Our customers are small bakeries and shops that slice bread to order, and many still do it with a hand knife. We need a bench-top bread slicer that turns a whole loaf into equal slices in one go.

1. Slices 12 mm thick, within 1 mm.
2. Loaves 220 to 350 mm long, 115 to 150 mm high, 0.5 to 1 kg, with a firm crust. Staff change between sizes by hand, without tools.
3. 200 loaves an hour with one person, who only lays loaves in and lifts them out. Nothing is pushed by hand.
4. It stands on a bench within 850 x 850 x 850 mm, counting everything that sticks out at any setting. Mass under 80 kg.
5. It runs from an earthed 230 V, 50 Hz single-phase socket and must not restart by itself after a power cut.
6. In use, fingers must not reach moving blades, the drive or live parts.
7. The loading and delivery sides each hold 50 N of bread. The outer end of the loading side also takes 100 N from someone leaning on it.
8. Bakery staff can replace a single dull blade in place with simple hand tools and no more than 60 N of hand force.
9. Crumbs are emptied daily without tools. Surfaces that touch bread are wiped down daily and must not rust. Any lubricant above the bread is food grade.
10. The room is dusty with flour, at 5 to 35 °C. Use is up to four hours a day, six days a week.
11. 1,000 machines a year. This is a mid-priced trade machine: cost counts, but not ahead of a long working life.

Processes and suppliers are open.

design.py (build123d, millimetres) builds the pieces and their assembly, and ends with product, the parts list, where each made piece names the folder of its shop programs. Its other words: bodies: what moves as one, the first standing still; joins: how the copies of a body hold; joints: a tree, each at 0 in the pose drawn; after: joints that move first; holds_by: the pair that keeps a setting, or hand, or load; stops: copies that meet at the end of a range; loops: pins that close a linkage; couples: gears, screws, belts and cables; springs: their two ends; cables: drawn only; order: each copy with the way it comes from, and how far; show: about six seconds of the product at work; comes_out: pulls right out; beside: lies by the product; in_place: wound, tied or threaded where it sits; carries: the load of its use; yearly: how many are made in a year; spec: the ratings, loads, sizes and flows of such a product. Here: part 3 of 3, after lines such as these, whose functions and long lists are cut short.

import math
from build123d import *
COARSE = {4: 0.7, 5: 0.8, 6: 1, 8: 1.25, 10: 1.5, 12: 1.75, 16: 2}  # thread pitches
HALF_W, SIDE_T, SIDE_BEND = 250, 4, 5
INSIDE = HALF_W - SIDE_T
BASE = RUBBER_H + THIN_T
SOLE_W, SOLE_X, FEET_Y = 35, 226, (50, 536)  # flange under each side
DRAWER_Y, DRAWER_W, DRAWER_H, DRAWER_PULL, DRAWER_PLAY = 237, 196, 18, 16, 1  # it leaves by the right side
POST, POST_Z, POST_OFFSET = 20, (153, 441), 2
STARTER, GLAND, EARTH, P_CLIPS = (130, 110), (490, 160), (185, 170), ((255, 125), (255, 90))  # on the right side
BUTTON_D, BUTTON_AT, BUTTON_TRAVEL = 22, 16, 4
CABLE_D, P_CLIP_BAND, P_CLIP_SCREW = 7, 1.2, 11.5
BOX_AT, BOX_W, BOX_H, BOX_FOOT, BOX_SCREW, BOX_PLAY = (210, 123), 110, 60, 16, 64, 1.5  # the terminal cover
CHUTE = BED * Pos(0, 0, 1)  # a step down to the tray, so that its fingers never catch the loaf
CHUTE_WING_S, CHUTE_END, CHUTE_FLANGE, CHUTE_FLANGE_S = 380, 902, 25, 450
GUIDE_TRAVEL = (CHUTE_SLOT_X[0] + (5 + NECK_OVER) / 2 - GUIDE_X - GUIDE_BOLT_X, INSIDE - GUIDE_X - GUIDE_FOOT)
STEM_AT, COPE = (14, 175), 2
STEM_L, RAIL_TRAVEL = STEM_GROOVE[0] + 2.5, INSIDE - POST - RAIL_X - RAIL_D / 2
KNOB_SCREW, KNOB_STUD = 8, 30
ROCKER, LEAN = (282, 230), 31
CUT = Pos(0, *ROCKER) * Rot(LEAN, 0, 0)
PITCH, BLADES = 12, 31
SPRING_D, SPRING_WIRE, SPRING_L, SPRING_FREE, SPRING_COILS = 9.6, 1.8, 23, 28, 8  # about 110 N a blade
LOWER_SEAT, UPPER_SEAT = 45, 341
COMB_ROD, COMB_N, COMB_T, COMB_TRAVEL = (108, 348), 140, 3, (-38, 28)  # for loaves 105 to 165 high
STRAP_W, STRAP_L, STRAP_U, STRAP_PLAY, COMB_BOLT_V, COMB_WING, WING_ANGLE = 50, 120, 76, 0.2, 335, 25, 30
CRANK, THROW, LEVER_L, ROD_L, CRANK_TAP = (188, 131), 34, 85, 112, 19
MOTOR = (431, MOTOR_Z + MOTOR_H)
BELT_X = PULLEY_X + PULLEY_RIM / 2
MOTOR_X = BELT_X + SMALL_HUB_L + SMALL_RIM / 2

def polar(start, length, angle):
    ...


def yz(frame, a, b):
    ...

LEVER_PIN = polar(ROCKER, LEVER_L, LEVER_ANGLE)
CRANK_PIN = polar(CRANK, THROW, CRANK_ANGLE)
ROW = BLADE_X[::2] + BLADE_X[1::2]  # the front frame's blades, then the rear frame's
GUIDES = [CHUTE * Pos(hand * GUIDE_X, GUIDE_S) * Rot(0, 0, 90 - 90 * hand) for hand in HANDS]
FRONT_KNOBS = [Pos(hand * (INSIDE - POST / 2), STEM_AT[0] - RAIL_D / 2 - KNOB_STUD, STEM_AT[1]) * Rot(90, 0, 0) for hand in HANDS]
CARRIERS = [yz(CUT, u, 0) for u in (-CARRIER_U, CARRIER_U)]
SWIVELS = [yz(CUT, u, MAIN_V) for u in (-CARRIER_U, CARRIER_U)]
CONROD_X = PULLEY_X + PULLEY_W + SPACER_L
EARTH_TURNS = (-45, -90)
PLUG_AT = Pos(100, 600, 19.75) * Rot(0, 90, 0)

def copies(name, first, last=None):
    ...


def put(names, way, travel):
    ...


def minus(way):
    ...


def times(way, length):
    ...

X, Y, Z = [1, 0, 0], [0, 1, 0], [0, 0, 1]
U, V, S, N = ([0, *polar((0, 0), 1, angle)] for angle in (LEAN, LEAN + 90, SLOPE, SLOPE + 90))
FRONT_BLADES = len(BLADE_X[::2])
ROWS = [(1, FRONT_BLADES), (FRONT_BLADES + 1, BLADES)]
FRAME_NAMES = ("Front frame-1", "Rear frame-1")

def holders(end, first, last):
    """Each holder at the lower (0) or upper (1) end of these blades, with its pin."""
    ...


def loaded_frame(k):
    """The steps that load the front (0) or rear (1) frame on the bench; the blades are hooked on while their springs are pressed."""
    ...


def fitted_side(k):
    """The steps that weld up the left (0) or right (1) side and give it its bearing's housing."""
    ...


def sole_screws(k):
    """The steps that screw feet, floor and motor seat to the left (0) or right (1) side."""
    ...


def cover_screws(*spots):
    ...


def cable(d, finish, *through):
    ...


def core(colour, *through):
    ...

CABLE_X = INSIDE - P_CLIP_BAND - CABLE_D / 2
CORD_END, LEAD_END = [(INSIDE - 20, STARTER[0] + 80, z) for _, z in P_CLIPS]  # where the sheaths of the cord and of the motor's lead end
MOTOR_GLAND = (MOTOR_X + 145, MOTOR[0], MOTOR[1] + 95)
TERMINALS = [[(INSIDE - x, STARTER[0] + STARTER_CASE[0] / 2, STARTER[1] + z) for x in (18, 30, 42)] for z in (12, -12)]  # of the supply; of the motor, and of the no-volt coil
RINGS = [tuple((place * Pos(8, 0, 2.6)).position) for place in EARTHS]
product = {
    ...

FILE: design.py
    "joins": [
        # screws in tapped holes of the drive, the frames and the cross members, and the dome nut, go in with threadlocker
        # TIG welds
        *[[part, side, "weld"] for k, side in enumerate(("Left side-1", "Right side-1")) for part in fitted_side(k)[1]["put"]],
        *[[f"Guide stem-{k}", f"Guide rail-{k}", "weld"] for k in (1, 2)],
        # spot and projection welds
        *[[runner, "Floor-1", "weld"] for runner in copies("Runner", 1, 2)],
        *[[nut, "Front panel-1", "weld"] for nut in copies("Weld nut", 1, 3)],
        *[[nut, "Rear cover-1", "weld"] for nut in copies("Weld nut", 4, 5)],
        ["Shaft circlip-1", "Stub axle-1", "snap"],
        *[[f"Stem clip-{k}", f"Guide stem-{k}", "snap"] for k in (1, 2)],
        ["Trim-1", "Left side-1", "clamp"],
        ["Trim-2", "Right side-1", "clamp"],
        *[[pin, holder, "press"] for end in (0, 1) for holder, pin in holders(end, 1, BLADES)],
        *[[holder, frame, "press"] for frame, row in zip(FRAME_NAMES, ROWS) for holder in copies("Lower holder", *row)],
        *[[f"Liner-{k}", f"Swivel-{k}", "press"] for k in (1, 2)],
        *[[f"Inner ring-{k}", "Rocker shaft-1", "press"] for k in (1, 2)],
        *[[f"Outer ring-{k}", "Large pulley-1", "press"] for k in (3, 4)],
        *[[f"Rod outer ring-{k}", "Connecting rod-1", "press"] for k in (1, 2)],
    ],

    "joints": [
        {"name": "motor", "type": "hinge", "on": "frame", "moves": "motor", "at": [MOTOR_X, *MOTOR], "axis": X},
        {"name": "crank", "type": "hinge", "on": "frame", "moves": "crank", "at": [BELT_X, *CRANK], "axis": X},
        {"name": "rod", "type": "hinge", "on": "crank", "moves": "rod", "at": [CONROD_X + 5, *CRANK_PIN], "axis": X},
        {"name": "rocker", "type": "hinge", "on": "frame", "moves": "rocker", "at": [0, *ROCKER], "axis": X},
        *[{"name": f"{row} blades", "type": "hinge", "on": "rocker", "moves": f"{row} blades", "at": [0, *point], "axis": X} for row, point in zip(("front", "rear"), CARRIERS)],
        *[{"name": f"{row} swivel", "type": "slide", "on": f"{row} blades", "moves": f"{row} swivel", "at": [0, *point], "axis": V} for row, point in zip(("front", "rear"), SWIVELS)],
        *[{"name": name, "type": "slide", "on": "frame", "moves": name, "at": [HALF_W + 10, STARTER[0] + y, STARTER[1]], "axis": minus(X), "range": [0, BUTTON_TRAVEL]} for name, y in (("start", BUTTON_AT), ("stop", -BUTTON_AT))],
        {"name": "drawer", "type": "slide", "on": "frame", "moves": "drawer", "at": [0, DRAWER_Y, BASE], "axis": X, "range": [0, 2 * HALF_W - SOLE_W], "comes_out": True},
        # the knobs of the comb and of the rear guides are slackened before these slide, and tightened after
        {"name": "comb", "type": "slide", "on": "frame", "moves": "comb", "at": [0, *yz(CUT, STRAP_U, COMB_BOLT_V)], "axis": V, "range": list(COMB_TRAVEL), "holds_by": ["Comb bolt-1", "Comb-1"]},
        *[joint for k, side, hand in ((1, "left", -1), (2, "right", 1)) for joint in (
            {"name": f"{side} knob", "type": "screw", "on": "frame", "moves": f"{side} knob", "at": list(FRONT_KNOBS[k - 1].position), "axis": minus(Y), "pitch": COARSE[KNOB_SCREW], "range": [0, 2880], "comes_out": True},
            {"name": f"{side} rail", "type": "slide", "on": "frame", "moves": f"{side} rail", "at": [hand * (INSIDE - POST / 2), *STEM_AT], "axis": times(X, hand), "range": [0, RAIL_TRAVEL],
             "after": {f"{side} knob": 180}, "holds_by": [f"Knob stud-{k}", f"Guide stem-{k}"]},
            # the slots in its own foot give a rear guide 19 mm more toward the middle
            {"name": f"{side} guide", "type": "slide", "on": "frame", "moves": f"{side} guide", "at": list(GUIDES[k - 1].position), "axis": times(X, hand),
             "range": list(GUIDE_TRAVEL), "holds_by": [f"Guide bolt-{2 * k}", "Chute-1"]})],
    ],
    "loops": [
        {"between": ["rod", "rocker"], "at": [CONROD_X + 5, *LEVER_PIN], "axis": X},
        *[{"between": [f"{row} swivel", "frame"], "at": [0, *point], "axis": X} for row, point in zip(("front", "rear"), SWIVELS)],
    ],
    # the jack's nut draws the motor along its seat's slots to tension the belt, which is no joint here
    "couples": [{"follows": "crank", "drive": "motor", "between": ["Large pulley-1", "Small pulley-1"], "belt": "Belt-1"}],
    "springs": [{"copy": f"Spring-{k}", **{end: ["front blades" if k <= FRONT_BLADES else "rear blades", [x, *yz(CUT, 0, v)]] for end, v in (("from", UPPER_SEAT), ("to", UPPER_SEAT + SPRING_L))}} for k, x in enumerate(ROW, 1)],
    "stops": [
        {"joint": "drawer", "at": 0, "between": ["Crumb drawer-1", "Left side-1"]},
        *[{"joint": "comb", "at": end, "between": ["Comb-1", "Comb bolt-1"]} for end in COMB_TRAVEL],
        *[stop for k, side, wall in ((1, "left", "Left side-1"), (2, "right", "Right side-1")) for stop in (
            {"joint": f"{side} rail", "at": 0, "between": [f"Stem clip-{k}", wall]},
            {"joint": f"{side} rail", "at": RAIL_TRAVEL, "between": [f"Guide rail-{k}", f"Post-{k}"]},
            {"joint": f"{side} guide", "at": GUIDE_TRAVEL[1], "between": [f"Rear guide-{k}", wall]},
            {"joint": f"{side} guide", "at": GUIDE_TRAVEL[0], "between": [f"Guide bolt-{2 * k}", "Chute-1"]})],
    ],
    "cables": [
        # the cord is 2 m long, and its earth core is the longest
        cable(CABLE_D, "black rubber", ((PLUG_AT * Pos(0, 0, 62)).position, X), ((320, 550, 70), [0, -1, 1]), ((HALF_W + 25, *GLAND), minus(X)), ((INSIDE - 10, *GLAND), minus(X)),
              ((INSIDE - 40, GLAND[0] - 40, GLAND[1]), minus(Y)), ((CABLE_X, *P_CLIPS[0]), minus(Y)), (CORD_END, minus(Y))),
        *[core(colour, (CORD_END, minus(Y)), (point, minus(Y))) for colour, point in zip(("brown", "blue"), TERMINALS[0])],
        core("green", (CORD_END, minus(Y)), (RINGS[0], [0, *polar((0, 0), -1, EARTH_TURNS[0])])),
        # the black core feeds the no-volt coil through the motor's cut-out: when that opens, the starter drops out until it is pressed again
        *[core(colour, (point, Y), (LEAD_END, Y)) for colour, point in zip(("brown", "blue", "black"), TERMINALS[1])],
        core("green", (RINGS[1], minus(Z)), (LEAD_END, Y)),
        cable(CABLE_D, "black rubber", (LEAD_END, Y), ((CABLE_X, *P_CLIPS[1]), Y), ((60, *MOTOR_GLAND[1:]), minus(X)), (MOTOR_GLAND, minus(X))),
    ],
    "order": [
        {"group": "crank", "steps": [{"put": ["Large pulley-1"]}, put(["Outer ring-3", "Inner ring-3"], X, 40), put(["Outer ring-4", "Inner ring-4"], X, 40), put(["Bore circlip-1"], X, 10)]},
        {"group": "rod", "steps": [{"put": ["Connecting rod-1"]}, *[put([f"Rod outer ring-{k}", f"Rod inner ring-{k}"], X, 20) for k in (1, 2)], put(copies("Rod circlip", 1, 2), X, 10)]},
        *[{"group": f"carrier {k}", "steps": [{"put": [f"Carrier rod-{k}"]}, put([f"Bush-{2 * k - 1}"], minus(X), 65), put([f"Bush-{2 * k}"], X, 65), put(copies("Cap", 2 * k - 1, 2 * k), times(U, 3 - 2 * k), 15)]} for k in (1, 2)],
        {"group": "rocker", "steps": [
            {"put": ["Rocker shaft-1"]}, put(copies("Key", 1, 2), U, 10), put(["Rocker lever-1"], minus(X), 100), put(["@carrier 1"], X, 450), put(["@carrier 2"], X, 450), put(["Rocker end-1"], X, 100),
            put(["Carrier nut-1", "Carrier nut-2"], minus(X), 20), put(["Carrier nut-3", "Carrier nut-4"], X, 20), put(copies("Rocker screw", 1, 2), V, 15),
            put(["Inner ring-1", "Outer ring-1"], minus(X), 20), put(["Inner ring-2", "Outer ring-2"], X, 20),
            put(["Spacer-2"], minus(X), 15), put(["@rod"], minus(X), 80), put(["Shim-2"], minus(X), 10), put(["Crank pin-2"], minus(X), 45)]},
        {"group": "right side", "steps": [
            *fitted_side(1), put(["Wave washer-1"], minus(X), 20), put(["Starter-1", "Start button-1", "Stop button-1"], X, 65), put(["Gland-1", "Earth screw-1", *copies("Panel screw", 1, 6)], X, 25),
            put(["Gland nut-1", *copies("Cable clip", 1, 2)], minus(X), 15), put(copies("Panel nut", 1, 4), minus(X), 15),
            *[put([f"{name}-{k}"], minus(X), 20) for k in (1, 2) for name in ("Lock washer", "Ring terminal", "Earth nut")],
            put(["Terminal cover-1"], minus(X), BOX_H), put(copies("Panel nut", 5, 6), minus(X), 15)]},
        *[{"group": holder, "steps": [{"put": [holder]}, put([pin], X, 8)]} for end in (0, 1) for holder, pin in holders(end, 1, BLADES)],
        *[{"group": name, "steps": loaded_frame(k)} for k, name in enumerate(("front blades", "rear blades"))],
        *[{"group": f"swivel {k}", "steps": [{"put": [f"Swivel-{k}"]}, put([f"Liner-{k}"], V, 20)]} for k in (1, 2)],
        {"group": "pivot", "steps": [{"put": ["Main shaft-1"]}, put(["Pivot block-1"], X, 280), put(["Set screw-3"], V, 15), put(["@swivel 1"], X, 45), put(["@swivel 2"], X, 45)]},
        {"group": "comb", "steps": [
            {"put": ["Cross rod-2"]}, put(["Comb block-1"], X, 300), put(["Set screw-4"], V, 15), put(["Comb-1"], minus(U), 60), put(["Comb bolt-1"], minus(U), 60), put(["Comb washer-1"], U, 15), put(["Comb knob-1"], U, 15),
            put(["Head guard-1"], minus(U), 100), put(copies("Block screw", 1, 2), minus(U), 15)]},
        {"group": "motor", "steps": [
            {"put": ["Motor seat-1"]}, put(["Motor-1", "Motor shaft-1"], Z, 30), {"put": copies("Motor spacer", 1, 3), "path": [times(Z, 1), times(X, 250)]}, {"put": ["Jack bolt-1"], "path": [times(Z, 9), times(Y, 80)]},
            {"put": copies("Motor washer", 1, 4), "path": [times(Z, 1), times(X, 250)]}, put(copies("Motor bolt", 1, 4), minus(Z), 35),
            *[{"put": [f"Motor nut-{k}", f"Motor nut-{k + 2}"], "path": [times(Z, 10), times(Y, way * 60)]} for k, way in ((1, -1), (2, 1))],
            put(["Motor washer-5"], Y, 25), put(["Motor nut-5"], Y, 25), put(["Small pulley-1"], minus(X), 35), put(["Set screw-5"], Y, 15)]},
        {"group": "floor", "steps": [{"put": ["Floor-1"]}, put(copies("Runner", 1, 2), Z, 15)]},
        {"group": "front panel", "steps": [{"put": ["Front panel-1"]}, put(copies("Weld nut", 1, 2), minus(Z), 10), put(["Weld nut-3"], minus(N), 10)]},
        {"group": "rear cover", "steps": [{"put": ["Rear cover-1"]}, put(copies("Weld nut", 4, 5), minus(N), 10)]},
        {"group": "chute", "steps": [
            {"put": ["Chute-1"]}, put(["Cross rod-1"], X, 500), put(copies("Rear guide", 1, 2), N, 10), put(copies("Guide bolt", 1, 4), minus(N), 15), put(copies("Guide washer", 1, 4), N, 15), put(copies("Guide knob", 1, 4), N, 15)]},
        *[{"group": f"rail {k}", "steps": [{"put": [f"Guide rail-{k}"]}, put([f"Guide stem-{k}"], times(X, 2 * k - 3), 10)]} for k in (1, 2)],
        *fitted_side(0),
        put(["Stub axle-1"], X, 30), put(["Axle washer-1"], minus(X), 25), put(["Dome nut-1"], minus(X), 25), put(["@crank"], X, 45), put(["Shaft circlip-1"], X, 10),
        {"put": ["@motor"], "path": [times(Z, 60), times(Y, 250)]}, put(["@floor"], minus(Z), 30), *sole_screws(0),
        {"put": ["Belt-1"], "in_place": "wound"},  # laid over both pulleys with the motor slid forward, before the connecting rod shuts it in
        put(["Spacer-1"], X, 15), put(["@rocker"], X, 100), put(["Shim-1"], X, 10), put(["Crank pin-1"], X, 45),
        put(["Tray rod-1", "Chute rod-1"], X, 30), put(["Shaft screw-2", "Rod screw-1"], minus(X), 20),
        put(["@right side"], X, 60), put(["Shaft screw-4", "Rod screw-4"], X, 20), *sole_screws(1),
        {"put": ["@front blades"], "path": [times(U, -11), times(V, 500)]}, put(copies("Cap screw", 1, 4), minus(U), 35),
        {"put": ["@rear blades"], "path": [times(U, 12), times(V, 500)]}, put(copies("Cap screw", 5, 8), U, 35),
        put(["@pivot"], V, 120), put(["Shaft screw-1"], minus(X), 20), put(["Shaft screw-3"], X, 20),
        put(copies("Guide pin", 1, 2), V, 105), put(["Set screw-1"], minus(U), 15), put(["Set screw-2"], U, 15),
        put(["Tray-1"], minus(S), 350), put(["@front panel"], minus(S), 120), put(cover_screws(3), minus(Y), 12),
        {"put": copies("Bed screw", 1, 4), "path": [times(N, 15), times(V, 450)]}, put(copies("Shelf screw", 1, 2), Z, 12),
        put(["@rear cover"], Y, 180), put(cover_screws(4, 5), Y, 12),
        {"put": ["@chute"], "path": [times(N, 20), times(S, 400)]}, put(["Rod screw-2"], minus(X), 20), put(["Rod screw-5"], X, 20), put(copies("Bed screw", 5, 9), N, 12),
        {"put": ["@comb"], "path": [times(V, -8), times(Y, 75), times(S, 400)]}, put(["Rod screw-3"], minus(X), 20), put(["Rod screw-6"], X, 20), put(cover_screws(6), U, 12),
        *[{"put": [f"@rail {k}"], "path": [times(X, 105 - 70 * k), times(Z, 70), times(Y, -300)]} for k in (1, 2)],
        put(copies("Stem clip", 1, 2), Z, 12), put(["Star knob-1", "Knob stud-1"], minus(Y), 20), put(["Star knob-2", "Knob stud-2"], minus(Y), 20),
        put(copies("Trim", 1, 2), N, 60), {"put": ["Hood-1"], "path": [times(Y, -3), times(N, 300)]}, put(cover_screws(1), minus(Y), 12), put(cover_screws(2), Z, 12),
        put(["Crumb drawer-1"], X, 2 * HALF_W), put(["Plug-1", "Blade lever-1"], Z, 50),
    ],
    "beside": ["Blade lever-1"],
    "show": [
        {"move": {"left knob": 180, "right knob": 180}, "seconds": 0.5},
        {"move": {"left rail": 90, "right rail": 90, "left guide": 50, "right guide": 50, "comb": 20}, "seconds": 1},
        {"move": {"left knob": 0, "right knob": 0}, "seconds": 0.5},
        {"move": {"start": BUTTON_TRAVEL}, "seconds": 0.2},
        {"move": {"start": 0}, "seconds": 0.2},
        {"move": {"motor": 4320}, "seconds": 4, "steady": True},
        {"move": {"stop": BUTTON_TRAVEL}, "seconds": 0.2},
    ],
    "carries": [{"on": ["Chute-1"], "newtons": 50}, {"on": ["Tray-1"], "newtons": 50}],
    "spec": {
        "volts": 230, "watts": 370,
        "size": [560, 755, 740],
        "work": [{"drive": "motor", "by": "motor", "out": "front swivel", "newtons": 100, "rated": 2580}],
        "loads": [{"on": "Chute-1", "newtons": 100, "way": minus(Z), "at": [0, *yz(CHUTE, CHUTE_END - 10, 0)]}],
    },
}
